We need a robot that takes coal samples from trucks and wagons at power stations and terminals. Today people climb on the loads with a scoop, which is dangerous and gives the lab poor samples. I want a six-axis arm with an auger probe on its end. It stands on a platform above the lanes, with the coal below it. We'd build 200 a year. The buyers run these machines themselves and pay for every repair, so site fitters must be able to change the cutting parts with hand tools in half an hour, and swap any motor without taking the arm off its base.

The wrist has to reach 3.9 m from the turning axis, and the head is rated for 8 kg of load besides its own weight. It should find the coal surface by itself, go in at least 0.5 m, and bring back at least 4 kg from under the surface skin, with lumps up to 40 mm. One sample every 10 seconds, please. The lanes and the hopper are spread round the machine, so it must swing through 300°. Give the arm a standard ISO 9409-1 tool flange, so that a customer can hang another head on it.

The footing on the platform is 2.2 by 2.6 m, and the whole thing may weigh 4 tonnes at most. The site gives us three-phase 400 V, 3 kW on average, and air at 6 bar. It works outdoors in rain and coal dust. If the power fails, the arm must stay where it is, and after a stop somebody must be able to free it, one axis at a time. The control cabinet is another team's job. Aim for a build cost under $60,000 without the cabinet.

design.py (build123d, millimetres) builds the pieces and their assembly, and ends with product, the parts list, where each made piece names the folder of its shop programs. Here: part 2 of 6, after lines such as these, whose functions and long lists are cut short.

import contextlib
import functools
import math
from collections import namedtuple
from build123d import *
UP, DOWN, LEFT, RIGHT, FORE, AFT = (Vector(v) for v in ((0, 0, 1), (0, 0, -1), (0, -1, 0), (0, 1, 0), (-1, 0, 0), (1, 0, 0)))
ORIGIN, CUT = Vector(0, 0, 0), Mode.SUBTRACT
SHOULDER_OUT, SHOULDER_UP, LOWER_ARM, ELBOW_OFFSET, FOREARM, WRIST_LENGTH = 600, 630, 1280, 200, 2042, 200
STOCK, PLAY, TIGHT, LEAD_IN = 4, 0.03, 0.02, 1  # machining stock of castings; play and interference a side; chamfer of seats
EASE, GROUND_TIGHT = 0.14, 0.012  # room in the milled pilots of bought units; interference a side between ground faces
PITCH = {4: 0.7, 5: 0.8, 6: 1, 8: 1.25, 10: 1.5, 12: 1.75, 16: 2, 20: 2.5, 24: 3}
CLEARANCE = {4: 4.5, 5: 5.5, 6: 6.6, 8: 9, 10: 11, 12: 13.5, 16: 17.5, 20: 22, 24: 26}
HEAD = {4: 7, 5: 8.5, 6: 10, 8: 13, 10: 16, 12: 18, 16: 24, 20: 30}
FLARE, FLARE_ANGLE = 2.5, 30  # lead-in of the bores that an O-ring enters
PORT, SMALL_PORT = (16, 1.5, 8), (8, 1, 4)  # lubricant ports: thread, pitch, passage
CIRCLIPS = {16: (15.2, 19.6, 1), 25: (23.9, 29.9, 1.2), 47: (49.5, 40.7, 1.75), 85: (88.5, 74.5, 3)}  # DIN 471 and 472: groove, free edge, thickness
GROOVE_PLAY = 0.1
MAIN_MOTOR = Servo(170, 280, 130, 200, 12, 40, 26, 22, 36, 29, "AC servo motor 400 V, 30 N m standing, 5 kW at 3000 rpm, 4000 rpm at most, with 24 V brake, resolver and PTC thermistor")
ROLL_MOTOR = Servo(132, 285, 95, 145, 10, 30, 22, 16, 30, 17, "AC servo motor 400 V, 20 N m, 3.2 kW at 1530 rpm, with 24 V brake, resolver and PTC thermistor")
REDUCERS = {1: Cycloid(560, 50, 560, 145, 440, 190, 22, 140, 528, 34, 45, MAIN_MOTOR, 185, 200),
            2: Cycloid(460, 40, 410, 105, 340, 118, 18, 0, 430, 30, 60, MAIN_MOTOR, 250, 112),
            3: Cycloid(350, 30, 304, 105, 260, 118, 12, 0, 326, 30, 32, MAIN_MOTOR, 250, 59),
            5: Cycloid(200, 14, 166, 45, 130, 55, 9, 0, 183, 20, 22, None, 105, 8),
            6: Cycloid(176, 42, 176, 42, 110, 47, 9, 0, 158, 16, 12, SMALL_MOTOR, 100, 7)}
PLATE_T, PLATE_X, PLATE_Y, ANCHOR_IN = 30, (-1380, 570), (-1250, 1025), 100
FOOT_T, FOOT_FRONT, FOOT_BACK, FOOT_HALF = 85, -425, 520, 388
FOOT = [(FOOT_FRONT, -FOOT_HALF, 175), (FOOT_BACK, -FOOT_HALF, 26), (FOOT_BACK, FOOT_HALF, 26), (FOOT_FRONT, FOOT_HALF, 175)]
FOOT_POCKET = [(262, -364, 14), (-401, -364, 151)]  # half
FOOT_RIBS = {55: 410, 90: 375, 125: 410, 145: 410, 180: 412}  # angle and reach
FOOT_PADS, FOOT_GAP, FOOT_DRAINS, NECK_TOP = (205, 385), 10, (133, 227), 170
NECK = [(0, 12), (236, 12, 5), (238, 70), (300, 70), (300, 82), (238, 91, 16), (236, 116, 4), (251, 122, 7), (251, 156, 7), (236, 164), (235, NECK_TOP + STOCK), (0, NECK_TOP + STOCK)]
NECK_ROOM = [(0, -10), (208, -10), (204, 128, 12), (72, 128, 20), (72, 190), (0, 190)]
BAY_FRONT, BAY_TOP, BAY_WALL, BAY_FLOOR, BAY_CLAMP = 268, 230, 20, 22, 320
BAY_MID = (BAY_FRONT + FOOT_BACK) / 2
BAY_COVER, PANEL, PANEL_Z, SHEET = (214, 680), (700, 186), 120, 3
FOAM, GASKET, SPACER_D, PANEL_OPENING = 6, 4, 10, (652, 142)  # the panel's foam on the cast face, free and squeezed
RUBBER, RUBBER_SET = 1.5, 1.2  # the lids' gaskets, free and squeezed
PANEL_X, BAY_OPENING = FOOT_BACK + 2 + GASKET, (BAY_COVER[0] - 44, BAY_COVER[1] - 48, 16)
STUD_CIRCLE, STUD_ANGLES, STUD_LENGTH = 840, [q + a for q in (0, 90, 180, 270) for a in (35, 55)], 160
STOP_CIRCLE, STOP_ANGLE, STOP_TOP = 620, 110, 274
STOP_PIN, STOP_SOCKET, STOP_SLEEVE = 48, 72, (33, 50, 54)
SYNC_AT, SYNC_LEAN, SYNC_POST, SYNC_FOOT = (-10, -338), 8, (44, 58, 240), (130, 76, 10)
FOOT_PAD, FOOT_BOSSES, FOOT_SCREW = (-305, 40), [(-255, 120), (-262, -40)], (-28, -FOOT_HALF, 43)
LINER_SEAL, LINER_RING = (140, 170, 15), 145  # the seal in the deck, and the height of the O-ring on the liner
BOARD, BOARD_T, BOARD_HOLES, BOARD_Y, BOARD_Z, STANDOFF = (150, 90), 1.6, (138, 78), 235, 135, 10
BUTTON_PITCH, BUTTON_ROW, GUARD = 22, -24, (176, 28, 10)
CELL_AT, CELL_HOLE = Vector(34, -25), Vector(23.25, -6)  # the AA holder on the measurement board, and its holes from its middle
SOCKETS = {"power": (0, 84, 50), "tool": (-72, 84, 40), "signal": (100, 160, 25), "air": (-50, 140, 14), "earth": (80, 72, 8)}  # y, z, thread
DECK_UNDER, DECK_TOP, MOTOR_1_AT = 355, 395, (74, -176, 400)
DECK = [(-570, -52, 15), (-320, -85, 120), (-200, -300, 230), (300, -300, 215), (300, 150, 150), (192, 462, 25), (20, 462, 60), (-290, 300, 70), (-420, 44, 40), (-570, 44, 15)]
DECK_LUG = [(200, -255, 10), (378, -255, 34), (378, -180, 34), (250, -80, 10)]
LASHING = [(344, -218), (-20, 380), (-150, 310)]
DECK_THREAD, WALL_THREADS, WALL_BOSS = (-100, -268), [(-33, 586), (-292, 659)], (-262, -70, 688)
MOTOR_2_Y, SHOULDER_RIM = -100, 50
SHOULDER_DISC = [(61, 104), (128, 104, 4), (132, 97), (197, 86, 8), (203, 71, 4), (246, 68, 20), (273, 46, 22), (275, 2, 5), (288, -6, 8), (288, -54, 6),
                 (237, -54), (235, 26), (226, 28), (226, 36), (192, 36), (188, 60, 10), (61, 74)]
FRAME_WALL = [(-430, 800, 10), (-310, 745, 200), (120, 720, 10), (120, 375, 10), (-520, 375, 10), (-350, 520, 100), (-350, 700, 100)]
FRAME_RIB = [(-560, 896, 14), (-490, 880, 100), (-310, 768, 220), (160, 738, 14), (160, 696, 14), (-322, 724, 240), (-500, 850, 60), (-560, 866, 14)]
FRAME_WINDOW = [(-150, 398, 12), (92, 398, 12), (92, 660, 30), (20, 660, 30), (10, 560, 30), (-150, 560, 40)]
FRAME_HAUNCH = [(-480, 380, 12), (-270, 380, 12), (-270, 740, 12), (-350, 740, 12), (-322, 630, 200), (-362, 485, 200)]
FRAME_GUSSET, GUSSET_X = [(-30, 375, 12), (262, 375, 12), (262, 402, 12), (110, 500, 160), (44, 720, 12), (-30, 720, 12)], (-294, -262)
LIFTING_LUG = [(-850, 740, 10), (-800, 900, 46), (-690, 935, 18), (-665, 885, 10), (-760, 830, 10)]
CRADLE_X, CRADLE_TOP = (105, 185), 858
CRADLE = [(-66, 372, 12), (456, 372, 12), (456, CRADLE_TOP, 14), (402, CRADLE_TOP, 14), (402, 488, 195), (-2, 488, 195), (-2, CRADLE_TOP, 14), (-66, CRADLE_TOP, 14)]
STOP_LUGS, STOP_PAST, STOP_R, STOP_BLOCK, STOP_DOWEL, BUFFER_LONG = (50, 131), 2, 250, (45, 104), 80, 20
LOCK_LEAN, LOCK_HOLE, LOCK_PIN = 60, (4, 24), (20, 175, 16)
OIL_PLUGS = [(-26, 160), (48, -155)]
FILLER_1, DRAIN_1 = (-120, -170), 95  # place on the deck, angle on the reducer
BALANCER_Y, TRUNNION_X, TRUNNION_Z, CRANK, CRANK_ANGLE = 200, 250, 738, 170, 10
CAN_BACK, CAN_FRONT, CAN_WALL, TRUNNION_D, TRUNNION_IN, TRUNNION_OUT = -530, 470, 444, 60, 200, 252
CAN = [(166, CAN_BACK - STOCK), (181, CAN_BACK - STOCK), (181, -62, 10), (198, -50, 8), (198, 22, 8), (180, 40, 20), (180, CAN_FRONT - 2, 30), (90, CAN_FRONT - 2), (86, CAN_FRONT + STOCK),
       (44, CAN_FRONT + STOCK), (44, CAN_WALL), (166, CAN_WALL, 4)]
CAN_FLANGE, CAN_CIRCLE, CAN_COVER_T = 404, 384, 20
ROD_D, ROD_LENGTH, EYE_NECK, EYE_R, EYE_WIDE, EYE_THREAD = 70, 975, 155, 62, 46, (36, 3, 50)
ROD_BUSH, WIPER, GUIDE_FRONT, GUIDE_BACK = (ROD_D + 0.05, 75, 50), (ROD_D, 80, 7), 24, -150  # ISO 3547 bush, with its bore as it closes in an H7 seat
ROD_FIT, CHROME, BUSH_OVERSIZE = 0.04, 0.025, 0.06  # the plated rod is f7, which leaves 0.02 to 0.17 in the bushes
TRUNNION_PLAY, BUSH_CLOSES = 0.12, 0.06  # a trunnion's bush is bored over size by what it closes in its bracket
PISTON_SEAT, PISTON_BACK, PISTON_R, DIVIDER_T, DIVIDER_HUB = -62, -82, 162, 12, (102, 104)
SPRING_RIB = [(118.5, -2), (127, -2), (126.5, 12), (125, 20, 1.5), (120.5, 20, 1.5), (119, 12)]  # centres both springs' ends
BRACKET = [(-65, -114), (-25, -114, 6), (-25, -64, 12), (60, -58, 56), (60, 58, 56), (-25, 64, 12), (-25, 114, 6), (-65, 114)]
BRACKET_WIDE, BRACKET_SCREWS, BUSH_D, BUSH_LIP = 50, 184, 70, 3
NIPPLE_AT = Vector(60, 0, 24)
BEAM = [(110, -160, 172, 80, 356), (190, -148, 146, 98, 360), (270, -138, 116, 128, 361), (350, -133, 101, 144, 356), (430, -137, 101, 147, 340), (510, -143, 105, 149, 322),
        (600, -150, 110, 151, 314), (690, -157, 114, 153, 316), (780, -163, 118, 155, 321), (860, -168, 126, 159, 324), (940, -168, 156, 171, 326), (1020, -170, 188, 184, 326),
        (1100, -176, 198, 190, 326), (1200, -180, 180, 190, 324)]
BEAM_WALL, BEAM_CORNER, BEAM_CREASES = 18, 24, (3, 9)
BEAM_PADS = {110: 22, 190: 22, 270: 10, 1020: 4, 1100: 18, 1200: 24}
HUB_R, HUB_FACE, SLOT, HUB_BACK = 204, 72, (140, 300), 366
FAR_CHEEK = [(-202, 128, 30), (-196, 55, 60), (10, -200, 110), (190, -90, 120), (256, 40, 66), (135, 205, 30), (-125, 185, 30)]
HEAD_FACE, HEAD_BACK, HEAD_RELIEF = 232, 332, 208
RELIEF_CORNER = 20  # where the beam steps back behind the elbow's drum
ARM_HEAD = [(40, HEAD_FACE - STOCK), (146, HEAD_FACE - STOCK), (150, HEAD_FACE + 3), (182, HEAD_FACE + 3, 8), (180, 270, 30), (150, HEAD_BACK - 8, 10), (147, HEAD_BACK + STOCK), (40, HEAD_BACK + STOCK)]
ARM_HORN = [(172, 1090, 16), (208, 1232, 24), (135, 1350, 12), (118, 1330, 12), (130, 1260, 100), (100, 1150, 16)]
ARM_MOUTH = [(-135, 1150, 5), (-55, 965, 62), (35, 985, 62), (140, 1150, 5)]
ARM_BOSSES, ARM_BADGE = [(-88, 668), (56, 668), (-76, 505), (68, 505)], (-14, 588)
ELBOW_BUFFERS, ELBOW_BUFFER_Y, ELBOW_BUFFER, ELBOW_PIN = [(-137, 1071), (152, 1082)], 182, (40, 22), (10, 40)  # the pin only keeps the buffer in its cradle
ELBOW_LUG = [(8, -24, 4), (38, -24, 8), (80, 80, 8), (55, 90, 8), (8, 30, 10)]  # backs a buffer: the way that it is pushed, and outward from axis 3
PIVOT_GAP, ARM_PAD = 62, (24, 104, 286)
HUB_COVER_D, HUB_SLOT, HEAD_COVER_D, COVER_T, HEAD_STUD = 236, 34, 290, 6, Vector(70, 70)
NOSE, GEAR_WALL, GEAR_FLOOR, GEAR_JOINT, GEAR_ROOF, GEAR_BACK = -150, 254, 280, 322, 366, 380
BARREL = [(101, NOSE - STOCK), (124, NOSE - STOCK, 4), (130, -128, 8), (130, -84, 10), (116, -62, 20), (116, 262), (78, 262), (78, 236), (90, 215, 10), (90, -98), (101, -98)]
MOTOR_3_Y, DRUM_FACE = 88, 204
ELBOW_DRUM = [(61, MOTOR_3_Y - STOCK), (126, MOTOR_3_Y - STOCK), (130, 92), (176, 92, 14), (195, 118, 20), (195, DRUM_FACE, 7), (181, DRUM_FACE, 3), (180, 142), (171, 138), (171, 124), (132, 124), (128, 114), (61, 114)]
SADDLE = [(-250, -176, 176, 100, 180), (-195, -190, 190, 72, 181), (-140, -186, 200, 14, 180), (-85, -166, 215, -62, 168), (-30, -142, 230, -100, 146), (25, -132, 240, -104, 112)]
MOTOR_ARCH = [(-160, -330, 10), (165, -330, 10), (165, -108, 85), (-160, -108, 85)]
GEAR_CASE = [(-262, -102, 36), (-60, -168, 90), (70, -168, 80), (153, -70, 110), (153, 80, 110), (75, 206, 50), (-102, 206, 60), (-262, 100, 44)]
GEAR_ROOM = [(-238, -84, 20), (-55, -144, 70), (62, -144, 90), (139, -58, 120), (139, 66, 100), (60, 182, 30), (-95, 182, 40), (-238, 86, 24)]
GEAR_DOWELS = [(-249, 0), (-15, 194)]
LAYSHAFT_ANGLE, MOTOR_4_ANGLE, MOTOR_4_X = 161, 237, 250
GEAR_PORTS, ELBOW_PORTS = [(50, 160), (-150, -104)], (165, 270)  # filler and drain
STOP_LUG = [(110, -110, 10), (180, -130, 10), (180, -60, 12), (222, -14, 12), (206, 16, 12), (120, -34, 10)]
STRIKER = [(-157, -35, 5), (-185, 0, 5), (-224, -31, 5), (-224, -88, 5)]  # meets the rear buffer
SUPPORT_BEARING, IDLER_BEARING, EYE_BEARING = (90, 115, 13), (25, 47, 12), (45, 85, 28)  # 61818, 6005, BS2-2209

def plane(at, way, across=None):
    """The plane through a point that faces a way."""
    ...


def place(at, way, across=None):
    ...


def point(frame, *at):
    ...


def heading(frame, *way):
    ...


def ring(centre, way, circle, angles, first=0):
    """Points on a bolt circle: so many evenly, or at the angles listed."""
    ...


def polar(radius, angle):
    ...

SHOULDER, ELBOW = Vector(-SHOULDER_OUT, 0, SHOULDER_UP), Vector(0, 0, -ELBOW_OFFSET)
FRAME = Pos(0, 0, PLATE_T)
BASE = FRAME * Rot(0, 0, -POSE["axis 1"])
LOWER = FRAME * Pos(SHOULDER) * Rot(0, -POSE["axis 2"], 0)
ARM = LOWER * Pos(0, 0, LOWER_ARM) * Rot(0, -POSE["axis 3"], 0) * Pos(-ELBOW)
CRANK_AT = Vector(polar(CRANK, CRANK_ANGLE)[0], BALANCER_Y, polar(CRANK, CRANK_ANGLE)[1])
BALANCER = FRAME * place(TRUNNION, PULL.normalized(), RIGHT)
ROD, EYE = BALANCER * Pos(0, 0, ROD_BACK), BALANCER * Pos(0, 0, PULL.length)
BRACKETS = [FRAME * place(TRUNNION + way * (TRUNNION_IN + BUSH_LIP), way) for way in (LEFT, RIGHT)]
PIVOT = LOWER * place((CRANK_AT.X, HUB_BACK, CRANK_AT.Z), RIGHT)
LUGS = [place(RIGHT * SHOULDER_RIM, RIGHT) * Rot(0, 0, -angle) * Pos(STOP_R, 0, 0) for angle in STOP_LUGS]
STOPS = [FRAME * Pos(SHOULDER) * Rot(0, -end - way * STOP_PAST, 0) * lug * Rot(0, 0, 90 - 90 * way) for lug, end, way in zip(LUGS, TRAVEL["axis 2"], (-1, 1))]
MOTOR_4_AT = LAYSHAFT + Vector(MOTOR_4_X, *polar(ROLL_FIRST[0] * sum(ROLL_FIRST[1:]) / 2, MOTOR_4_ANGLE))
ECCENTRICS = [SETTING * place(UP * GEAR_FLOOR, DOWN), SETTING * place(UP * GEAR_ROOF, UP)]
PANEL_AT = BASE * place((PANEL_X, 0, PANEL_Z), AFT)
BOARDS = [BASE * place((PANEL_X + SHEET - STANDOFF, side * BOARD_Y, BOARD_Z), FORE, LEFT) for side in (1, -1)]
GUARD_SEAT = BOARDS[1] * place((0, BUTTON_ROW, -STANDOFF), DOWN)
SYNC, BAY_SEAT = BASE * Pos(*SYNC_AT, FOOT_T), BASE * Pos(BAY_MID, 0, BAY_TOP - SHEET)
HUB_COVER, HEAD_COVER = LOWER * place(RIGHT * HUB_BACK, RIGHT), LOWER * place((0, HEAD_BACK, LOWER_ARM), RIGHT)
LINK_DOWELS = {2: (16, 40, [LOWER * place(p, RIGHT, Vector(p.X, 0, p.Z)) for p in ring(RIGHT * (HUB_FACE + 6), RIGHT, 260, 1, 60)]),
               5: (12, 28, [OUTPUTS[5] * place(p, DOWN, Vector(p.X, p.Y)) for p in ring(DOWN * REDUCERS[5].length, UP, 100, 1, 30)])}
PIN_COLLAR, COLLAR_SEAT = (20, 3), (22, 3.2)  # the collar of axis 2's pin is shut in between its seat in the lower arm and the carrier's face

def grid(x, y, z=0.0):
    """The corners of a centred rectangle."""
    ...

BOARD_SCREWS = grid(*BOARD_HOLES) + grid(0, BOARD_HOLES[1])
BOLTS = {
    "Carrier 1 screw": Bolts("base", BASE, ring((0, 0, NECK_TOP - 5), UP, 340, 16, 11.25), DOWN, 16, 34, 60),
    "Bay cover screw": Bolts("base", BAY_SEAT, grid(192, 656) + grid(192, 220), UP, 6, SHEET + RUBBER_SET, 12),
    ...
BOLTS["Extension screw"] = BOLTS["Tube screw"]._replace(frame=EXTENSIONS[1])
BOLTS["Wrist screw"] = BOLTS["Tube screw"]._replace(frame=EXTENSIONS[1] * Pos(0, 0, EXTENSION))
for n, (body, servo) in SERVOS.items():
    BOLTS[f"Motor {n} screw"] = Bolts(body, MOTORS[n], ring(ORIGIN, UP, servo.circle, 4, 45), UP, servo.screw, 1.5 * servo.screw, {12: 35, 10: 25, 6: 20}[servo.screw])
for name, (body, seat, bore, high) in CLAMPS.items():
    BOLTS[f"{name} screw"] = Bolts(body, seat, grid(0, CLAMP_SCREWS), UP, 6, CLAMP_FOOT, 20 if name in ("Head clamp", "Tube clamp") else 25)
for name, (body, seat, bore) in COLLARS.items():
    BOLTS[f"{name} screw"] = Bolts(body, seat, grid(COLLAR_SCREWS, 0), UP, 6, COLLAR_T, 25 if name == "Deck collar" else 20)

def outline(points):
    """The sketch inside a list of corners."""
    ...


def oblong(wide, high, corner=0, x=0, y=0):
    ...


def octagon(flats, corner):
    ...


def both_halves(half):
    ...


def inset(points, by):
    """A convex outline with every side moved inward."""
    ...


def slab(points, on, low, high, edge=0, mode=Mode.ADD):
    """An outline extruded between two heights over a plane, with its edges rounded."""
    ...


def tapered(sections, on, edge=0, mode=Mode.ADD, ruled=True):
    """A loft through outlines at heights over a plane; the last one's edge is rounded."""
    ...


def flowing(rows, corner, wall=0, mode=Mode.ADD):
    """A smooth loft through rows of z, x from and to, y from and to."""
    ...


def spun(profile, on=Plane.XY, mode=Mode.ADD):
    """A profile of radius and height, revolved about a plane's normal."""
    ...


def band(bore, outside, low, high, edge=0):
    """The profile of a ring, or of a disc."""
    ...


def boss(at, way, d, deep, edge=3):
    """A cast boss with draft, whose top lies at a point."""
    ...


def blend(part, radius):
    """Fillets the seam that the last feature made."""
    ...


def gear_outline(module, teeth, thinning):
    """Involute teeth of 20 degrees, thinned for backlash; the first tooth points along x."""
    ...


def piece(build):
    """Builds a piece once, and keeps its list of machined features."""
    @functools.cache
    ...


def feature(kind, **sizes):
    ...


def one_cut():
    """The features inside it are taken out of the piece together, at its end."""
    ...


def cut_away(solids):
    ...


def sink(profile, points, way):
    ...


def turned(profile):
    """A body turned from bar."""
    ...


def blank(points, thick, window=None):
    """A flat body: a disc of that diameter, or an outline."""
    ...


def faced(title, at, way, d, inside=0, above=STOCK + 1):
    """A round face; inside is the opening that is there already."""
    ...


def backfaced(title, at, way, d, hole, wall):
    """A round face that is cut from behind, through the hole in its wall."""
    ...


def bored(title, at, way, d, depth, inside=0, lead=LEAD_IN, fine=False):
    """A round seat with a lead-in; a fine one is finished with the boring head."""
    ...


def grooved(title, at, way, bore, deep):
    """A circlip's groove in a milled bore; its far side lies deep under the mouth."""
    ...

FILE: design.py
def circlip_groove(size, seat, at, way=1):
    """The corners of a circlip's groove in a turned profile, from a height onward."""
    d, _, thick = CIRCLIPS[size]
    end = at + way * (thick + GROOVE_PLAY)
    return [(seat, at), (d / 2, at), (d / 2, end), (seat, end)]


def journal(title, at, way, d, depth, outside):
    """A round pin that is left standing, with a lead-in."""
    sink([(d / 2 - LEAD_IN, 0), (d / 2, -LEAD_IN), (d / 2, -depth), (outside / 2, -depth), (outside / 2, 0)], [at], way)
    feature("journal", title=title, at=Vector(at), way=way, d=d, depth=depth, outside=outside)


def planed(title, at, way, wide, high, above=STOCK + 1, corner=11, across=None, inside=None):
    """A flat face or a pocket's floor; without a corner it is open all round."""
    on = plane(at, way, across)
    cut_away([Solid.extrude(on * outline(oblong(wide, high, corner)), on.z_dir * above)])
    feature("flat", title=title, at=Vector(at), way=way, across=on.x_dir, wide=wide, high=high, above=above, corner=corner, inside=inside)


def drilled(title, points, way, d, depth, above=0, reamed=False):
    """Holes that end in the drill's point; over 25 mm they end flat."""
    tip = 0.3 * d if d <= 25 else 0
    mouth = [(d / 2, -0.5), (d / 2 + 0.5, 0)] if reamed else [(d / 2, above)]
    sink([(0, above), (0, -depth - tip), (d / 2, -depth), *mouth], points, way)
    feature("hole", title=title, points=[Vector(p) for p in points], way=way, d=d, depth=depth, above=above, reamed=reamed)


def spotted(title, points, way, d, above):
    """Flat seats for screw heads."""
    sink(band(0, d, 0, above), points, way)
    feature("spot", title=title, points=[Vector(p) for p in points], way=way, d=d, above=above)


def tapped(title, points, way, m, depth, pitch=None):
    """Threads at their major diameter, over a tap drill that goes two pitches deeper."""
    pitch = pitch or PITCH[m]
    core, deep = round(m - pitch + 0.01, 1), depth + 2 * pitch
    sink([(0, 0), (0, -deep - 0.18 * core), (core / 2, -deep), (core / 2, -depth), (m / 2, -depth), (m / 2, 0)], points, way)
    feature("thread", title=title, points=[Vector(p) for p in points], way=way, m=m, pitch=pitch, depth=depth, d=core, deep=deep)


def flared(title, at, way, d, wall=0):
    """The lead-in for an O-ring; with a wall, it is cut from behind, through its bore."""
    sink([(0, 0), (0, -FLARE), (d / 2, -FLARE), (d / 2 + FLARE * math.tan(math.radians(FLARE_ANGLE)), 0)], [at], way)
    feature("flare", title=title, at=Vector(at), way=-way if wall else way, d=d, wall=wall)


def ported(title, points, way, wall, size=PORT):
    """Threads for flush plugs, with their passages through a wall."""
    m, pitch, passage = size
    tapped(title, points, way, m, 10, pitch)
    drilled(f"{title} passages", points, way, passage, wall + 1)


def zero_mark(at, way):
    """One of a joint's two marks, which stand in line at its zero"""
    drilled("zero mark", [Vector(at) + way * 2], way, 4, 6)


def toothed(module, teeth, low, high, thinning=0.06):
    """Cuts the teeth into a turned blank; they are hobbed to size instead of ground"""
    rim = Face(Wire.make_circle(module * (teeth / 2 + 3)), [gear_outline(module, teeth, thinning).outer_wire()])
    extrude(Plane.XY.offset(low) * rim, high - low, dir=UP, mode=CUT)
    feature("teeth", module=module, teeth=teeth, low=low, high=high, thinning=thinning)


def keyway(wide, reach, low, high):
    """A broached keyway toward x."""
    slab(oblong(reach, wide, 0, reach / 2), Plane.XY, low, high, mode=CUT)
    feature("keyway", wide=wide, reach=reach, low=low, high=high)


def seen_from(name, home):
    """A screwed joint in the coordinates of the piece that stands at home."""
    bolts = BOLTS[name]
    into, tidy = home.inverse() * bolts.frame, lambda v: Vector(*(round(c, 6) for c in v))
    return bolts._replace(points=[tidy(point(into, p)) for p in bolts.points], way=tidy(heading(into, bolts.way)))


def thread_depth(bolts):
    return math.ceil(bolts.length - bolts.grip - bolts.washer + 1.6 * PITCH[bolts.m])


def tap_for(name, home, through=0, from_behind=False):
    """The tapped holes of a screwed joint; through is the wall that they pass."""
    b = seen_from(name, home)
    depth = through + 2 * PITCH[b.m] if through else thread_depth(b)
    tapped(f"{name}s", [p - b.way * through * from_behind for p in b.points], -b.way if from_behind else b.way, b.m, depth)


def clear_for(name, home, sunk=0, from_behind=False, only=slice(None)):
    """The clearance holes of a screwed joint; sunk is the metal that is cut away above the heads' seats."""
    b = seen_from(name, home)
    seats = [p + b.way * b.grip for p in b.points[only]]
    if sunk:
        spotted(f"{name} seats", seats, b.way, HEAD[b.m] + 2, sunk)
    drilled(f"{name}s", b.points[only] if from_behind else seats, -b.way if from_behind else b.way, CLEARANCE[b.m], b.grip + 1)


def dowel_holes(n, home, way, collar=False):
    """The reamed holes for a link's dowels, in the carrier (UP) or the link (DOWN) that stands at home."""
    d, long, places = LINK_DOWELS[n]
    seats = [home.inverse() * at for at in places]
    out, sunk = heading(seats[0], way), COLLAR_SEAT[1] * collar
    mouths = [at.position - out * sunk for at in seats]
    if collar:
        spotted("collar seat", mouths, out, COLLAR_SEAT[0], sunk + 1)
    drilled("link dowels", mouths, out, d, long / 2 + 1 - sunk, reamed=True)


# ---------------------------------------------------------------- Floor plate and base
SIDE, END = Plane.XZ, Plane.YZ  # heights over SIDE count to the left, over END to the rear
STUDS = ring(ORIGIN, UP, STUD_CIRCLE, STUD_ANGLES)
GUIDE_PINS = ring(ORIGIN, UP, STUD_CIRCLE, (135, 225))
STOP_AT = Vector(*polar(STOP_CIRCLE / 2, STOP_ANGLE), FOOT_T + 3)


@piece
def make_floor_plate():
    (x0, x1), (y0, y1) = PLATE_X, PLATE_Y
    middle = Vector((x0 + x1) / 2, (y0 + y1) / 2, PLATE_T)
    with BuildPart() as plate:
        blank(oblong(x1 - x0, y1 - y0, 10, middle.X, middle.Y), PLATE_T)
        drilled("anchor holes", [middle + p for p in grid(x1 - x0 - 2 * ANCHOR_IN, y1 - y0 - 2 * ANCHOR_IN)], UP, 22, PLATE_T + 1)
        tapped("stud threads", [p + UP * PLATE_T for p in STUDS], UP, 24, PLATE_T + 6)
        drilled("guide pin holes", [p + UP * PLATE_T for p in GUIDE_PINS], UP, 20, PLATE_T + 2, reamed=True)
    return plate.part


@functools.cache
def base_casting():
    bay = oblong(FOOT_BACK - BAY_FRONT, 2 * FOOT_HALF, 26, BAY_MID)
    with BuildPart() as base:
        slab(FOOT, Plane.XY, -STOCK, FOOT_T)
        fillet(base.edges().group_by(Axis.Z)[-1], 12)
        tapered([(z, inset(bay, -2)) for z in (-STOCK, BAY_TOP)], Plane.XY, edge=16)
        blend(base, 6)
        slab(oblong(210, 110, 45, 0, 102), END, 150, BAY_FRONT + 10)  # cable tunnel
        slab(both_halves(FOOT_POCKET), Plane.XY, -30, 62, 10, CUT)
        for angle, reach in FOOT_RIBS.items():
            for side in {angle, 360 - angle}:
                slab(band(440, 2 * reach, -9, 9), Plane.XY.rotated((0, 0, side)), 14, 66)
        spun(NECK)
        spun(NECK_ROOM, mode=CUT)
        slab(inset(bay, BAY_WALL), Plane.XY, BAY_FLOOR, BAY_TOP - 34, 5, CUT)
        spun(band(0, REDUCERS[1].barrel + 10, BAY_TOP - 25, BAY_TOP + 10), mode=CUT)
        slab(oblong(*BAY_OPENING, BAY_MID), Plane.XY, BAY_TOP - 40, BAY_TOP + 10, mode=CUT)
        slab(oblong(*PANEL_OPENING, 14, 0, PANEL_Z), END, FOOT_BACK - 40, FOOT_BACK + 10, mode=CUT)
        slab(oblong(160, 100, 30, 0, 76), END, 120, BAY_FRONT + 30, mode=CUT)
        for at in STUDS + GUIDE_PINS:
            spun(band(0, 50 if at in STUDS else 40, -STOCK, FOOT_T), plane(at, UP))
        for relief in (oblong(2 * FOOT_PADS[0], 900), oblong(1200, 2 * FOOT_PADS[0]), oblong(200, 900, 0, FOOT_PADS[1] + 100)):  # it stands on four pads
            slab(relief, Plane.XY, -10, 2, mode=CUT)
        slab(oblong(2 * FOOT_PADS[0], 2 * FOOT_GAP, 6), END, FOOT_FRONT - 10, FOOT_FRONT + 40, mode=CUT)
        for angle in FOOT_DRAINS:
            spun(band(0, 14, 455, 540), plane(ORIGIN, AFT.rotate(Axis.Z, angle)), CUT)
        slab(oblong(30, 76, 8, BAY_CLAMP), Plane.XY, 10, 48, 3)  # seat of the cable clamp
        slab(oblong(100, 80, 12, *FOOT_PAD), Plane.XY, 70, FOOT_T + 8, 3)  # calibration pad
        for at in FOOT_BOSSES:
            boss((*at, FOOT_T + 8), UP, 18, 14)
        slab(oblong(SYNC_FOOT[0] + 6, SYNC_FOOT[1] + 2, 8, *SYNC_AT), Plane.XY, 64, FOOT_T + 3)
        for rib in (oblong(28, 236, 0, STOP_CIRCLE / 2, -10), oblong(160, 18, 0, STOP_CIRCLE / 2)):  # tie the stop's socket to the ribs and the neck
            slab(rib, Plane.XY.rotated((0, 0, STOP_ANGLE)), 12, 66, 4)
        spun(band(0, STOP_PIN + 40, -STOP_SOCKET - 10, 3, 4), plane(STOP_AT, UP))
        spun(band(0, STOP_PIN - 2 * STOCK, STOCK - STOP_SOCKET, 10), plane(STOP_AT, UP), CUT)
    return base.part


@piece
def make_base():
    with BuildPart() as base, one_cut():
        add(base_casting())
        for at in grid(630, 600):
            planed("underside", at, DOWN, 226, 196, corner=0)
        drilled("stud holes", STUDS, DOWN, CLEARANCE[24], FOOT_T + 3)
        drilled("guide pin holes", GUIDE_PINS, DOWN, 20.25, FOOT_T + 3)
        clear_for("Carrier 1 screw", BASE, sunk=6)
        tap_for("Base clamp screw", BASE)
        faced("neck", UP * NECK_TOP, UP, 480, 140)
        bored("reducer pilot", UP * NECK_TOP, UP, REDUCERS[1].carrier + EASE, 5, 140)
        spotted("stud seats", [p + UP * (FOOT_T - 2) for p in STUDS], UP, 46, 5)
        planed("cover seat", (BAY_MID, 0, BAY_TOP - SHEET), UP, BAY_COVER[0] + 2, BAY_COVER[1] + 2, inside=(BAY_COVER[0] - 56, BAY_COVER[1] - 60))
        tap_for("Bay cover screw", BASE)
        planed("sync pad", (*SYNC_AT, FOOT_T + 0), UP, SYNC_FOOT[0] + 14, SYNC_FOOT[1] + 8)
        tap_for("Sync foot screw", BASE, through=FOOT_T - 62)
        faced("stop seat", STOP_AT, UP, STOP_PIN + 44, STOP_PIN - 12)
        drilled("stop socket", [STOP_AT], UP, STOP_PIN, STOP_SOCKET, reamed=True)
        drilled("socket vent", [STOP_AT + DOWN * (STOP_SOCKET + 10)], DOWN, 6, 12)
        tap_for("Panel screw", BASE)
        tap_for("Foot screw", BASE)
    return base.part


@piece
def make_bay_cover():
    with BuildPart() as cover:
        blank(oblong(*BAY_COVER, 12), SHEET)
        clear_for("Bay cover screw", BAY_SEAT * Pos(0, 0, RUBBER_SET))
    return cover.part


BUTTONS = [Vector((k - 2.5) * BUTTON_PITCH, BUTTON_ROW, 0) for k in range(6)]
STANDOFFS = [seat * Pos(p + DOWN * STANDOFF) for seat in BOARDS for p in BOARD_SCREWS]
BOOTS = [BOARDS[1] * place(p + DOWN * STANDOFF, DOWN) for p in BUTTONS]


@piece
def make_connector_panel():
    on_panel = lambda places: [(PANEL_AT.inverse() * at).position for at in places]
    with BuildPart() as panel:
        blank(oblong(*PANEL, 10), SHEET)
        clear_for("Panel screw", PANEL_AT)
        for name, (y, z, d) in SOCKETS.items():
            drilled(f"{name} socket", [(y, z - PANEL_Z, SHEET)], UP, d + 0.5, SHEET + 1)
        drilled("stand-offs", on_panel(STANDOFFS), UP, 7.1, SHEET + 1)
        drilled("brake buttons", on_panel(BOOTS), UP, 13, SHEET + 1)
        tap_for("Guard screw", PANEL_AT, through=SHEET)
    return panel.part


@piece
def make_button_guard():
    """Only a finger reaches the brake buttons"""
    with BuildPart() as guard:
        blank(oblong(*GUARD[:2], 6), GUARD[2])
        drilled("finger holes", [(p.X, 0, GUARD[2]) for p in BUTTONS], UP, 18, GUARD[2] + 1)
        clear_for("Guard screw", GUARD_SEAT)
    return guard.part


@piece
def make_panel_gasket():
    with BuildPart() as gasket:
        blank(oblong(*PANEL, 10), FOAM, oblong(*PANEL_OPENING, 14))
        drilled("spacers", [p + UP * (GASKET + FOAM) for p in BOLTS["Panel screw"].points], UP, SPACER_D, FOAM + 1)
    return gasket.part


@piece
def make_bay_gasket():
    with BuildPart() as gasket:
        blank(oblong(*BAY_COVER, 12), RUBBER, oblong(*BAY_OPENING))
        drilled("screws", BOLTS["Bay cover screw"].points, DOWN, CLEARANCE[6], RUBBER + 1)
    return gasket.part


@piece
def make_board():
    with BuildPart() as board:
        slab(oblong(*BOARD), Plane.XY, 0, BOARD_T)
        drilled("screws", BOARD_SCREWS, DOWN, 4.3, 2)
    return board.part


@piece
def make_measurement_board():
    with BuildPart() as board:
        add(make_board())
        drilled("cell holder", [CELL_AT - CELL_HOLE, CELL_AT + CELL_HOLE], DOWN, 2.65, 2)
    return board.part


@piece
def make_sync_foot():
    with BuildPart() as foot:
        blank(oblong(*SYNC_FOOT[:2], 8), SYNC_FOOT[2])
        clear_for("Sync foot screw", SYNC, from_behind=True)
        clear_for("Sync post screw", SYNC, sunk=7)
    return foot.part


@piece
def make_sync_post():
    """Carries the zero mark of axis 1 up beside the turning frame."""
    deep, wide, high = SYNC_POST
    lean = Plane.XY.rotated((SYNC_LEAN, 0, 0))
    with BuildPart() as post:
        slab(oblong(deep, wide, 3), lean, -20, high)
        split(bisect_by=Plane.XY)
        tap_for("Sync post screw", SYNC * Pos(0, 0, SYNC_FOOT[2]))
        zero_mark(lean.from_local_coords((0, wide / 2 - 8, high)), lean.z_dir)
    return post.part


@piece
def make_stop_pin():
    high, r, neck = STOP_TOP - STOP_AT.Z, STOP_PIN / 2 + TIGHT, (STOP_SLEEVE[0] + 1) / 2
    step = high - STOP_SLEEVE[2]
    with BuildPart() as pin:
        turned([(0, -STOP_SOCKET), (r, -STOP_SOCKET, -2), (r, step), (neck, step, 2), (neck, high, -2), (0, high)])
        tapped("extraction thread", [UP * high], UP, 12, 18)
    return pin.part


@piece
def make_cable_liner():
    """The inner wall of reducer 1's oil bath: an O-ring seals it in the carrier, and the deck's seal runs on its top"""
    gear, track = REDUCERS[1], LINER_SEAL[0] / 2
    seat, collar, top = gear.bore / 2 + TIGHT, gear.length - 2 + reducer_levels(gear)[0], gear.length + LINER_SEAL[2] - 3
    with BuildPart() as liner:
        turned([(62, 0, 4), (seat, 0, -1), (seat, LINER_RING - 2), (seat - 2.4, LINER_RING - 2), (seat - 2.4, LINER_RING + 2), (seat, LINER_RING + 2), (seat, collar), (74, collar), (74, collar + 8), (track, collar + 8),
                (track, top - 5), (track - 2, top), (62, top, 4)])
    return liner.part


# ---------------------------------------------------------------- Frame
PLUGS_2 = [SHOULDER + Vector(x, -86, z) for x, z in OIL_PLUGS]
STOP_DOWELS = [seat * Pos(0, -STOP_DOWEL, 0) for seat in STOPS]


@functools.cache
def frame_casting():
    with BuildPart() as frame:
        slab(DECK, Plane.XY, DECK_UNDER - 5, DECK_TOP, 9)
        slab(DECK_LUG, Plane.XY, DECK_UNDER - 1, DECK_TOP - 4, 8)
        blend(frame, 6)
        slab(CRADLE, END, CRADLE_X[0], CRADLE_X[1] + STOCK, 10)
        blend(frame, 6)
        slab([(-42, DECK_TOP, 12), (432, DECK_TOP, 12), (432, 900, 12), (-42, 900, 12)], END, 60, 159, 8, CUT)
        for at in seen_from("Bracket screw", FRAME).points:
            boss(at + FORE * 50, FORE, 32, 34)
        slab(FRAME_WALL, SIDE, 10, 44, 6)
        slab(FRAME_RIB, SIDE, -12, 62, 12)
        slab([(30, 380, 8), (130, 380, 8), (130, 800, 8)], SIDE, -452, -428, 7)  # gusset
        slab(FRAME_WINDOW, SIDE, -20, 50, mode=CUT)
        slab(LIFTING_LUG, SIDE, -48, -10, 8)
        slab(FRAME_HAUNCH, SIDE, -22, 20, 8)
        slab(FRAME_GUSSET, END, *GUSSET_X, 10)
        spun(SHOULDER_DISC, plane(SHOULDER, LEFT))
        spun(band(0, 40, -50, 0, 12), plane((-478, -10, 386), UP), CUT)  # cored junctions
        spun(band(0, 36, -50, 0, 12), plane((-345, -26, 778), LEFT), CUT)
        spun(band(0, 44, -60, 0), plane((-764, 0, 866), LEFT), CUT)  # lifting eye
        boss(WALL_BOSS, LEFT, 40, 30)
        boss((-572, 26, 936), UP, 30, 30)  # calibration pad
        blend(frame, 6)
        slab(oblong(176, 176, 34, *MOTOR_1_AT[:2]), Plane.XY, DECK_TOP - 10, MOTOR_1_AT[2] + 3, 2)
        boss(UP * (DECK_TOP + 3), UP, 96, 12, 0)
        spun(band(0, 476, DECK_UNDER - 20, DECK_UNDER + 1, 3), mode=CUT)  # relief over the reducer
        spun(band(0, 48, DECK_UNDER - 20, DECK_TOP + 20), mode=CUT)  # cable way
        spun(band(0, MAIN_MOTOR.spigot - 2 * STOCK, -60, 10), plane(MOTOR_1_AT, UP), CUT)
    return frame.part


@piece
def make_frame():
    motor, rim, case = SHOULDER + RIGHT * MOTOR_2_Y, SHOULDER + RIGHT * SHOULDER_RIM, REDUCERS[2]
    with BuildPart() as frame, one_cut():
        add(frame_casting())
        bored("reducer 1 pilot", UP * (DECK_UNDER - 5), DOWN, REDUCERS[1].flange + EASE, 5, 466)
        bored("liner seal seat", UP * (DECK_UNDER + 1), DOWN, LINER_SEAL[1], LINER_SEAL[2], 44)
        tap_for("Case 1 screw", FRAME)
        ported("filler of axis 1", [(*FILLER_1, DECK_TOP)], UP, DECK_TOP - DECK_UNDER)
        tapped("deck thread", [(*DECK_THREAD, DECK_TOP)], UP, 16, 16)
        tapped("wall threads", [(x, -44, z) for x, z in WALL_THREADS], LEFT, 16, 18)
        tap_for("Deck collar screw", FRAME)
        tap_for("Deck clamp screw", FRAME)
        tap_for("Motor 1 screw", FRAME)
        bored("motor 1 pilot", (*MOTOR_1_AT[:2], DECK_UNDER), DOWN, MAIN_MOTOR.spigot + EASE / 2, REDUCERS[1].gap + STOCK, MAIN_MOTOR.spigot - 10)
        drilled("lashing holes", [(*at, DECK_UNDER - 5) for at in LASHING], DOWN, 22, 48)
        backfaced("motor 1 seat", MOTOR_1_AT, UP, 226, MAIN_MOTOR.spigot, REDUCERS[1].gap + 5)
        flared("motor 1 lead-in", MOTOR_1_AT, UP, MAIN_MOTOR.spigot + EASE / 2, REDUCERS[1].gap + 5)
        faced("motor 2 seat", motor, LEFT, 270, 118)
        bored("motor 2 pilot", motor, LEFT, MAIN_MOTOR.spigot + EASE / 2, 30, 118, lead=0)
        flared("motor 2 lead-in", motor, LEFT, MAIN_MOTOR.spigot + EASE / 2)
        tap_for("Motor 2 screw", FRAME, through=32)
        clear_for("Case 2 screw", FRAME, sunk=12)
        spotted("oil plug seats", PLUGS_2, LEFT, 32, 12)
        tapped("oil plugs", PLUGS_2, LEFT, 20, 30, 1.5)
        faced("rim", rim, RIGHT, 584, 468)
        bored("reducer 2 pilot", motor + RIGHT * (case.gap + 14), RIGHT, case.flange + EASE, 14 - STOCK, case.flange - 10, lead=0)
        faced("reducer 2 seat", motor + RIGHT * case.gap, RIGHT, case.flange + EASE, 370)
        tap_for("Stop screw", FRAME)
        drilled("stop dowels", [(FRAME.inverse() * at).position for at in STOP_DOWELS], RIGHT, 20, 32, reamed=True)
        drilled("lock hole", [point(Pos(SHOULDER) * Rot(0, -LOCK_LEAN, 0) * LUGS[1], *LOCK_HOLE, 0)], RIGHT, LOCK_PIN[0] + 0.25, 120)
        zero_mark((SYNC_AT[0], -300, 372), LEFT)
        zero_mark(SHOULDER + Vector(-288, 36, 0), FORE)
        for way, y, wide in ((LEFT, 2, 70), (RIGHT, 398, 60)):
            planed("bracket seat", (CRADLE_X[1] + 16, y, TRUNNION_Z + 2), way, 32, 264, above=wide)
        tap_for("Bracket screw", FRAME)
    return frame.part


@piece
def make_stop_block():
    """Backs a buffer of axis 2, which the lower arm's lug meets squarely"""
    side, long = STOP_BLOCK
    with BuildPart() as block:
        slab(oblong(side, side, 0, 0, side / 2), SIDE, BUFFER_LONG, BUFFER_LONG + long)
        clear_for("Stop screw", STOPS[0], only=slice(2))
        drilled("dowel hole", [LEFT * STOP_DOWEL], DOWN, 20.05, side + 2, reamed=True)
        tapped("buffer thread", [(0, -BUFFER_LONG, side / 2)], RIGHT, 10, 14)
    return block.part


@piece
def make_lock_pin():
    """Parked in the frame's wall; it locks axis 2 while its motor is off. An 8 mm bar turns it"""
    d, long, m = LOCK_PIN
    with BuildPart() as pin:
        turned([(0, -17), (m / 2, -17, -1), (m / 2, -3), (m / 2 - 1.5, -3), (m / 2 - 1.5, 0), (d / 2, 0, -2), (d / 2, long, -1), (0, long)])
        feature("screw thread", m=m, pitch=PITCH[m], start=-17, end=-3)
        drilled("bar hole", [(d / 2, 0, long - 12)], AFT, 8, d + 2)
    return pin.part


# ---------------------------------------------------------------- Balancer
VENTS = ring(ORIGIN, UP, 242, 6)
BREATHERS = [p + UP * (CAN_FRONT - 2) for p in VENTS]


def spring_ribs(z, way):
    """Six arcs between the vents, which stand between the two springs"""
    for vent in VENTS:
        on = plane(UP * z, way, vent.normalized().rotate(Axis(ORIGIN, way), 15))
        revolve(on.location * (Plane.XZ * outline(SPRING_RIB)), Axis(ORIGIN, way), 30)

@functools.cache
def balancer_casting():
    with BuildPart() as can:
        slab(octagon(CAN_FLANGE, 40), Plane.XY, CAN_BACK - STOCK, CAN_BACK + 40, 3)
        spun(band(0, 340, CAN_BACK - 10, CAN_BACK + 50), mode=CUT)
        spun(CAN)
        blend(can, 5)
        spring_ribs(CAN_WALL, DOWN)
        for way in (FORE, AFT):
            spun([(0, 172), (56, 172), (50, TRUNNION_IN + 3, 3), (TRUNNION_D / 2 + STOCK, TRUNNION_IN + 3), (TRUNNION_D / 2 + 3, TRUNNION_OUT + STOCK), (0, TRUNNION_OUT + STOCK)], plane(ORIGIN, way))
            blend(can, 6)
            spun(band(0, 24, 184, TRUNNION_OUT + 20, 8), plane(ORIGIN, way), CUT)
        for z in (230, -190):  # lifting bosses
            boss((0, -198, z), LEFT, 36, 26)
            blend(can, 8)
    return can.part


@piece
def make_balancer_housing():
    with BuildPart() as can, one_cut():
        add(balancer_casting())
        faced("cover seat", UP * CAN_BACK, DOWN, 444, 326)
        tap_for("Can cover screw", BALANCER)
        faced("guide seat", UP * CAN_FRONT, UP, 184, 84)
        bored("guide bore", UP * CAN_FRONT, UP, 96, CAN_FRONT - CAN_WALL + 1, 84)
        tap_for("Guide screw", BALANCER)
        tapped("vents", BREATHERS, UP, 10, CAN_FRONT - CAN_WALL + 2)
        for way in (FORE, AFT):
            faced("trunnion end", way * TRUNNION_OUT, way, 76, 16)
            journal("trunnion", way * TRUNNION_OUT, way, TRUNNION_D - TRUNNION_PLAY, TRUNNION_OUT - TRUNNION_IN + 0.2, 112)
    return can.part


@piece
def make_balancer_cover():
    with BuildPart() as cover:
        blank(octagon(CAN_FLANGE, 40), CAN_COVER_T)
        clear_for("Can cover screw", BALANCER * Pos(0, 0, CAN_BACK - CAN_COVER_T), from_behind=True)
        tapped("jacking thread", [UP * CAN_COVER_T], UP, 20, CAN_COVER_T + 3, 1.5)
    return cover.part


@functools.cache
def piston_casting():
    with BuildPart() as piston:
        spun([(0, -34), (42, -34, 5), (58, PISTON_BACK, 5), (PISTON_R, PISTON_BACK), (PISTON_R - 1, PISTON_SEAT), (80, PISTON_SEAT, 8), (66, -12, 10), (50, -6, 4), (48, 8 + STOCK, 3), (0, 8 + STOCK)])
        spring_ribs(PISTON_SEAT, UP)
    return piston.part


@piece
def make_piston():
    with BuildPart() as piston, one_cut():
        add(piston_casting())
        faced("hub", UP * 8, UP, 104)
        bored("rod seat", UP * 8, UP, ROD_D + 0.1, 8)
        clear_for("Piston screw", ROD, sunk=6, from_behind=True)
        drilled("vents", [p + UP * PISTON_SEAT for p in VENTS], UP, 8, PISTON_SEAT - PISTON_BACK + 1)
    return piston.part


@functools.cache
def divider_casting():
    hub, end, face, bore = DIVIDER_HUB[0] / 2, DIVIDER_HUB[1] / 2 + 3, DIVIDER_T / 2, ROD_BUSH[1] / 2 - 3
    with BuildPart() as divider:
        spun(both_halves([(bore, end, 0), (hub - 3, end, 0), (hub, face, 10), (PISTON_R + 3, face, 2)]))
        for way in (UP, DOWN):
            spring_ribs(way.Z * face, way)
    return divider.part


@piece
def make_spring_divider():
    hub, long = DIVIDER_HUB
    with BuildPart() as divider, one_cut():
        add(divider_casting())
        for way in (UP, DOWN):
            faced("hub", way * (long / 2), way, hub + 2, ROD_BUSH[1] - 10)
            bored("bush seat", way * (long / 2), way, ROD_BUSH[1], long / 2 + 0.5, ROD_BUSH[1] - 10, fine=True)
        journal("rim", UP * (DIVIDER_T / 2), UP, 2 * PISTON_R, DIVIDER_T + 1, 2 * PISTON_R + 50)
        drilled("vents", [p + UP * (DIVIDER_T / 2) for p in VENTS], UP, 8, DIVIDER_T + 1)
    return divider.part


@piece
def make_piston_rod():
    with BuildPart() as rod:
        turned(band(0, ROD_D - ROD_FIT, 0, ROD_LENGTH, -1.5))
        tapped("eye thread", [UP * ROD_LENGTH], UP, EYE_THREAD[0], EYE_THREAD[2] + 6, EYE_THREAD[1])
        tap_for("Piston screw", ROD)
    return rod.part


@piece
def make_rod_guide():
    """Holds the rod's two bushes and its wiper"""
    (_, seat, long), wiper = ROD_BUSH, GUIDE_FRONT - WIPER[2]
    r = seat / 2
    with BuildPart() as guide:
        turned([(WIPER[1] / 2, GUIDE_FRONT, -0.5), (80, GUIDE_FRONT, -2), (80, 0), (48 - PLAY, 0), (48 - PLAY, -30), (45, -36), (45, GUIDE_BACK, -2), (r, GUIDE_BACK, -1), (r, GUIDE_BACK + long), (36, GUIDE_BACK + long),
                (36, wiper - long), (r, wiper - long), (r, wiper, -0.5), (WIPER[1] / 2, wiper)])
        clear_for("Guide screw", BALANCER * Pos(0, 0, CAN_FRONT))
    return guide.part


@piece
def make_rod_eye():
    (m, pitch, long), (_, seat, wide) = EYE_THREAD, EYE_BEARING
    with BuildPart() as eye:
        turned([(0, -EYE_NECK - long), (m / 2, -EYE_NECK - long, -2), (m / 2, -EYE_NECK - 7), (m / 2 - 2.2, -EYE_NECK - 7), (m / 2 - 2.2, -EYE_NECK), (30, -EYE_NECK, -1), (30, -85, 20),
                (EYE_R, -30, 50), (EYE_R, EYE_R, 50), (0, EYE_R)])
        feature("screw thread", m=m, pitch=pitch, start=-EYE_NECK - long, end=-EYE_NECK - 7)
        for way in (FORE, AFT):
            planed("cheek", way * (EYE_WIDE / 2) + DOWN * 30, way, 150, 210, above=EYE_R - EYE_WIDE / 2 + 1)
        bored("bearing seat", AFT * (EYE_WIDE / 2), AFT, seat - TIGHT, (EYE_WIDE + wide) / 2, fine=True)
        grooved("circlip groove", AFT * (EYE_WIDE / 2), AFT, seat, (EYE_WIDE - wide) / 2)
        bored("shoulder", FORE * (wide / 2), AFT, seat - 8, (EYE_WIDE - wide) / 2 + 1, lead=0)
    return eye.part


@piece
def make_pivot_shaft():
    """Its k5 seat and the eye's take 0.025 of the bearing's 0.055 to 0.075; the spacers carry the force of fitting and drawing it past the rollers"""
    r, middle = EYE_BEARING[0] / 2, BALANCER_Y - HUB_BACK
    start, shoulder = middle - EYE_BEARING[2] / 2 - 1, middle + PIVOT_GAP / 2
    with BuildPart() as shaft:
        turned([(0, -250), (r - PLAY, -250, -3), (r - PLAY, start), (r + 0.005, start), (r + 0.005, shoulder), (25 - PLAY, shoulder, -0.5), (25 - PLAY, 0), (47, 0), (47, 8, -1), (0, 8)])
        clear_for("Pivot screw", PIVOT)
        tapped("extraction thread", [UP * 8], UP, 20, 40)
    return shaft.part


@piece
def make_eye_spacer():
    with BuildPart() as spacer:
        turned(band(EYE_BEARING[0] + 0.1, 56, 0, (PIVOT_GAP - EYE_BEARING[2]) / 2 - 0.1, -0.5))
    return spacer.part


@piece
def make_trunnion_bracket():
    with BuildPart() as bracket:
        blank(BRACKET, BRACKET_WIDE)
        bored("bush seat", ORIGIN, DOWN, BUSH_D, BRACKET_WIDE + 0.5)
        clear_for("Bracket screw", BRACKETS[0], from_behind=True, only=slice(2))
        tapped("nipple thread", [NIPPLE_AT], AFT, 8, 10)
        drilled("grease way", [NIPPLE_AT], AFT, 4, NIPPLE_AT.X - BUSH_D / 2 + 1)
    return bracket.part


@piece
def make_trunnion_bush():
    """Grease comes round the groove and in through four holes"""
    bore, seat, z = (TRUNNION_D + BUSH_CLOSES) / 2, BUSH_D / 2 + 1.5 * TIGHT, NIPPLE_AT.Z
    with BuildPart() as bush:
        turned([(bore, -BUSH_LIP, -1), (44, -BUSH_LIP), (44, 0), (seat, 0), (seat, z - 3), (seat - 1.5, z - 3), (seat - 1.5, z + 3), (seat, z + 3), (seat, BRACKET_WIDE - 2, -1), (bore, BRACKET_WIDE - 2)])
        for angle in (45, 135, 225, 315):
            way = AFT.rotate(Axis.Z, angle)
            drilled("grease hole", [way * seat + UP * z], way, 4, 7)
    return bush.part


# ---------------------------------------------------------------- Lower arm
BUFFERS_3 = [Vector(x, ELBOW_BUFFER_Y, z) for x, z in ELBOW_BUFFERS]
SHOULDER_LUG = [(-62, 30), (-36, 30, 5), (-32, 6, 5), (26, 6, 8), (26, 58, 14), (-56, 82)]  # outward from the buffer, and from the frame's rim


@functools.cache
def lower_arm_casting():
    head, crank = plane(UP * LOWER_ARM, RIGHT), plane((CRANK_AT.X, 0, CRANK_AT.Z), RIGHT)
    room, relief = [(z, front + BEAM_PADS.get(z, 0), back - BEAM_PADS.get(z, 0), *faces) for z, front, back, *faces in BEAM], HEAD_FACE + 14
    with BuildPart() as arm:
        for first, last in zip((0, *BEAM_CREASES), (*BEAM_CREASES, len(BEAM))):
            flowing(BEAM[first:last + 1], BEAM_CORNER)
        for side in (1, -1):
            slab([(side * x, z, r) for x, z, r in ARM_HORN], SIDE, -328, -240, 10)
        flowing([(room[0][0] - 4, *room[0][1:]), *room[1:-1], (room[-1][0] - 20, *room[-1][1:])], BEAM_CORNER, BEAM_WALL, CUT)
        spun(band(0, 2 * HEAD_RELIEF, 100, relief, RELIEF_CORNER), head, CUT)
        slab(oblong(200, 200, RELIEF_CORNER, relief - 100, LOWER_ARM - 14), END, -230, 230, mode=CUT)  # blunts the relief's edges
        slab(ARM_MOUTH, SIDE, -226, -120, mode=CUT)
        spun(ARM_HEAD, head)
        spun([(0, 276), (112, 276), (122, 264, 8), (156, 264, 8), (140, 306, 8), (122, 310, 3), (122, HEAD_BACK + STOCK), (0, HEAD_BACK + STOCK)], head, CUT)
        for side in (1, -1):  # cored horns
            spun(band(0, 30, 284, 340, 10), plane((side * 166, 0, 1205), RIGHT), CUT)
        slab(oblong(90, 190, 44, 0, 930), SIDE, -350, -280, mode=CUT)  # cable window
        slab(oblong(SLOT[1] - SLOT[0], 200, 45, sum(SLOT) / 2, 66), END, -260, 260, mode=CUT)  # the balancer's rod swings through here
        spun([(40, HUB_FACE - STOCK), (HUB_R - 12, HUB_FACE - STOCK), (HUB_R, HUB_FACE + 14, 8), (HUB_R, SLOT[0] - 3, 12), (HUB_R - 22, SLOT[0] - 3, 6), (HUB_R - 28, 120, 8), (40, 120)], plane(ORIGIN, RIGHT))
        for lug, side in zip(LUGS, (1, -1)):
            slab(SHOULDER_LUG, Plane(lug * SIDE.location), *sorted((0, 48 * side)), 3)
        slab(FAR_CHEEK, SIDE, -HUB_BACK - STOCK, -SLOT[1] - 20, 14)
        spun(band(0, 112, SLOT[1] - 10, HUB_BACK + 10), plane(ORIGIN, RIGHT), CUT)  # cable way
        spun(band(0, 112, 90, BALANCER_Y - 32, 8), crank)  # lugs of the pivot shaft
        spun(band(0, 112, BALANCER_Y + 32, SLOT[1] + 40, 8), crank)
        for way in (LEFT, RIGHT):
            boss(CRANK_AT - way * (PIVOT_GAP / 2 - 3), way, 58, 10, 1)
        spun([(0, 60), (19, 60), (19, BALANCER_Y), (22, BALANCER_Y), (22, 380), (0, 380)], crank, CUT)
        for x, z in ARM_BOSSES:
            boss((x, 139, z), LEFT, 26, 22)
            blend(arm, 8)
        spun([(36, 160), (38, 146, 2), (46, 146, 2), (48, 160)], plane((ARM_BADGE[0], 0, ARM_BADGE[1]), RIGHT))
        blend(arm, 3)
        (x0, z), (x1, _) = ARM_BOSSES[:2]
        slab(oblong(x1 - x0, 12, 4, (x0 + x1) / 2, z), SIDE, -160, -147, 3)  # rib between the upper bosses
        boss(ARM_PAD, LEFT, 30, 38)  # calibration pad
        for at, side in zip(BUFFERS_3, (RIGHT, LEFT)):
            boss(at + LEFT * 3, LEFT, ELBOW_BUFFER[0] - 2, 24, 1)
            outward = (Vector(at.X, 0, at.Z) - UP * LOWER_ARM).normalized()
            slab(ELBOW_LUG, plane(at, side, outward.cross(side)), -ELBOW_BUFFER[1], ELBOW_BUFFER[1], 3)
    return arm.part


@piece
def make_lower_arm():
    head, pivot = UP * LOWER_ARM, Vector(CRANK_AT.X, HUB_BACK, CRANK_AT.Z)
    with BuildPart() as arm, one_cut():
        add(lower_arm_casting())
        faced("hub", RIGHT * HUB_FACE, LEFT, 2 * HUB_R, 76)
        bored("reducer 2 pilot", RIGHT * HUB_FACE, LEFT, REDUCERS[2].carrier + EASE, 6, 76)
        faced("head", head + RIGHT * HEAD_FACE, LEFT, 304, 76)
        bored("reducer 3 pilot", head + RIGHT * HEAD_FACE, LEFT, REDUCERS[3].carrier + EASE, 6, 76)
        tapped("equipment threads", [(x, 139, z) for x, z in ARM_BOSSES], LEFT, 10, 15)
        spotted("buffer seats", BUFFERS_3, LEFT, ELBOW_BUFFER[0], ELBOW_BUFFER[1] + 1)
        drilled("stop pins", BUFFERS_3, LEFT, ELBOW_PIN[0], ELBOW_PIN[1] - ELBOW_BUFFER[1] + 1, reamed=True)
        lock = point(LUGS[1], *LOCK_HOLE, 6)
        drilled("lock bore", [lock], LEFT, LOCK_PIN[0] + 0.25, 22)
        tapped("lock thread", [lock + RIGHT * 22], LEFT, LOCK_PIN[2], 18)
        dowel_holes(2, LOWER, DOWN, collar=True)
        zero_mark((-HUB_R, 100, 0), FORE)
        zero_mark((0, 250, LOWER_ARM + 181), UP)
        planed("far cheek", (25, HUB_BACK, 10), RIGHT, 470, 410, corner=0)
        clear_for("Carrier 2 screw", LOWER, sunk=HUB_BACK - 117, from_behind=True)
        drilled("pivot bore", [pivot], RIGHT, 50, HUB_BACK - BALANCER_Y - 26, reamed=True)
        drilled("pivot seat", [(CRANK_AT.X, HUB_FACE, CRANK_AT.Z)], LEFT, EYE_BEARING[0], BALANCER_Y - HUB_FACE - 26, reamed=True)
        for title, way, hole, wall in (("near spacer seat", RIGHT, EYE_BEARING[0], BALANCER_Y - HUB_FACE), ("far spacer seat", LEFT, 50, HUB_BACK - BALANCER_Y)):
            backfaced(title, CRANK_AT - way * (PIVOT_GAP / 2), way, 62, hole, wall - PIVOT_GAP / 2)
        tap_for("Pivot screw", LOWER)
        tap_for("Hub cover screw", LOWER)
        faced("cover seat", head + RIGHT * HEAD_BACK, RIGHT, 306, 236)
        clear_for("Carrier 3 screw", LOWER, sunk=5)
        tap_for("Head cover screw", LOWER)
    return arm.part


@piece
def make_hub_cover():
    """Its slot goes over the laid harness"""
    with BuildPart() as cover:
        blank(HUB_COVER_D, COVER_T)
        slab(oblong(HUB_SLOT, HUB_COVER_D + HUB_SLOT, HUB_SLOT / 2, 0, HUB_COVER_D / 2), Plane.XY, 0, COVER_T, mode=CUT)
        feature("slot", wide=HUB_SLOT)
        clear_for("Hub cover screw", HUB_COVER)
        tap_for("Hub collar screw", HUB_COVER, through=COVER_T)
    return cover.part


@piece
def make_head_cover():
    with BuildPart() as cover:
        blank(HEAD_COVER_D, COVER_T)
        clear_for("Head cover screw", HEAD_COVER)
        tap_for("Head clamp screw", HEAD_COVER, through=COVER_T)
        drilled("earth stud", [HEAD_STUD + UP * COVER_T], UP, 8.5, COVER_T + 1)
    return cover.part


# ---------------------------------------------------------------- Arm housing and the drive of axis 4
DOWELS_4 = [Vector(GEAR_JOINT, y, z) for y, z in GEAR_DOWELS]
PLUGS_4 = [Vector(GEAR_BACK - 2, -40, z) for z in (150, -112)]
PORTS_3, PORTS_4 = ring(ELBOW + RIGHT * (MOTOR_3_Y - STOCK), RIGHT, 224, ELBOW_PORTS), [Vector(GEAR_WALL, y, z) for y, z in GEAR_PORTS]
ECCENTRIC_SEATS = [(ARM.inverse() * at).position for at in ECCENTRICS]


@functools.cache
def arm_housing_casting():
    with BuildPart() as housing:
        flowing(SADDLE, 34)
        spun(band(0, 226, NOSE - 10, GEAR_WALL), END, CUT)
        spun([(196, 190), (222, 156, 20), (330, 156), (330, 190)], plane(ELBOW, RIGHT), CUT)  # the buffers pass here
        slab(oblong(70, 100, 20, 102, -90), END, 110, 260, 10, CUT)
        spun(BARREL, END)
        slab(MOTOR_ARCH, SIDE, -100, 140, mode=CUT)
        spun(band(0, 368, 104, 220), plane(ELBOW, RIGHT), CUT)
        spun(ELBOW_DRUM, plane(ELBOW, RIGHT))
        slab(oblong(190, 17, 3, 0, -117.5), SIDE, -MOTOR_3_Y - 1, -80, mode=CUT)  # relief where no cutter reaches
        slab(GEAR_CASE, END, GEAR_WALL, GEAR_JOINT + 20, 14)
        blend(housing, 6)
        slab(oblong(700, 700), END, GEAR_JOINT + STOCK, GEAR_BACK, mode=CUT)
        slab(GEAR_ROOM, END, GEAR_FLOOR - 1, GEAR_BACK, 5, CUT)
        slab(oblong(136, 136, 38, MOTOR_4_AT.Y, MOTOR_4_AT.Z), END, MOTOR_4_X - 3, GEAR_WALL + 16)
        spun(band(0, 156, 230, 300), END, CUT)
        spun(band(0, ROLL_MOTOR.spigot - 2 * STOCK, -10, 40), plane(MOTOR_4_AT, AFT), CUT)
        slab(STOP_LUG, END, -231, -204, 5)
        slab(STRIKER, SIDE, -177, -134, 3)
        slab([(-215, -100, 8), (-150, -135, 8), (-110, -45, 8), (-215, -45, 8)], SIDE, -150, -116, 6)
        slab(oblong(46, 112, 14, 281, -174), SIDE, 124, 153, 5)  # lug of the tail clamp
        slab(oblong(78, 40, 10, -104), Plane.XY, 112, 134, 2)  # pad of the nose clamp
        for at in ring(ELBOW + RIGHT * 80, RIGHT, 316, (214, 236, 259, 281, 304, 326)):  # bosses behind the reducer's screws
            boss(at, LEFT, 34, 24, 8)
            blend(housing, 5)
        boss((-150, -72, -92), FORE, 34, 40)  # calibration pad
        boss((290, -96, 224), UP, 50, 34, 8)  # lifting boss
        blend(housing, 8)
        spun(band(0, 270, -240, NOSE - STOCK), END, CUT)
        spun(band(0, 360, 142, 220), plane(ELBOW, RIGHT), CUT)
        spun([(0, 80), (61, 80), (61, 124), (171, 124), (171, 150), (0, 150)], plane(ELBOW, RIGHT), CUT)
    return housing.part
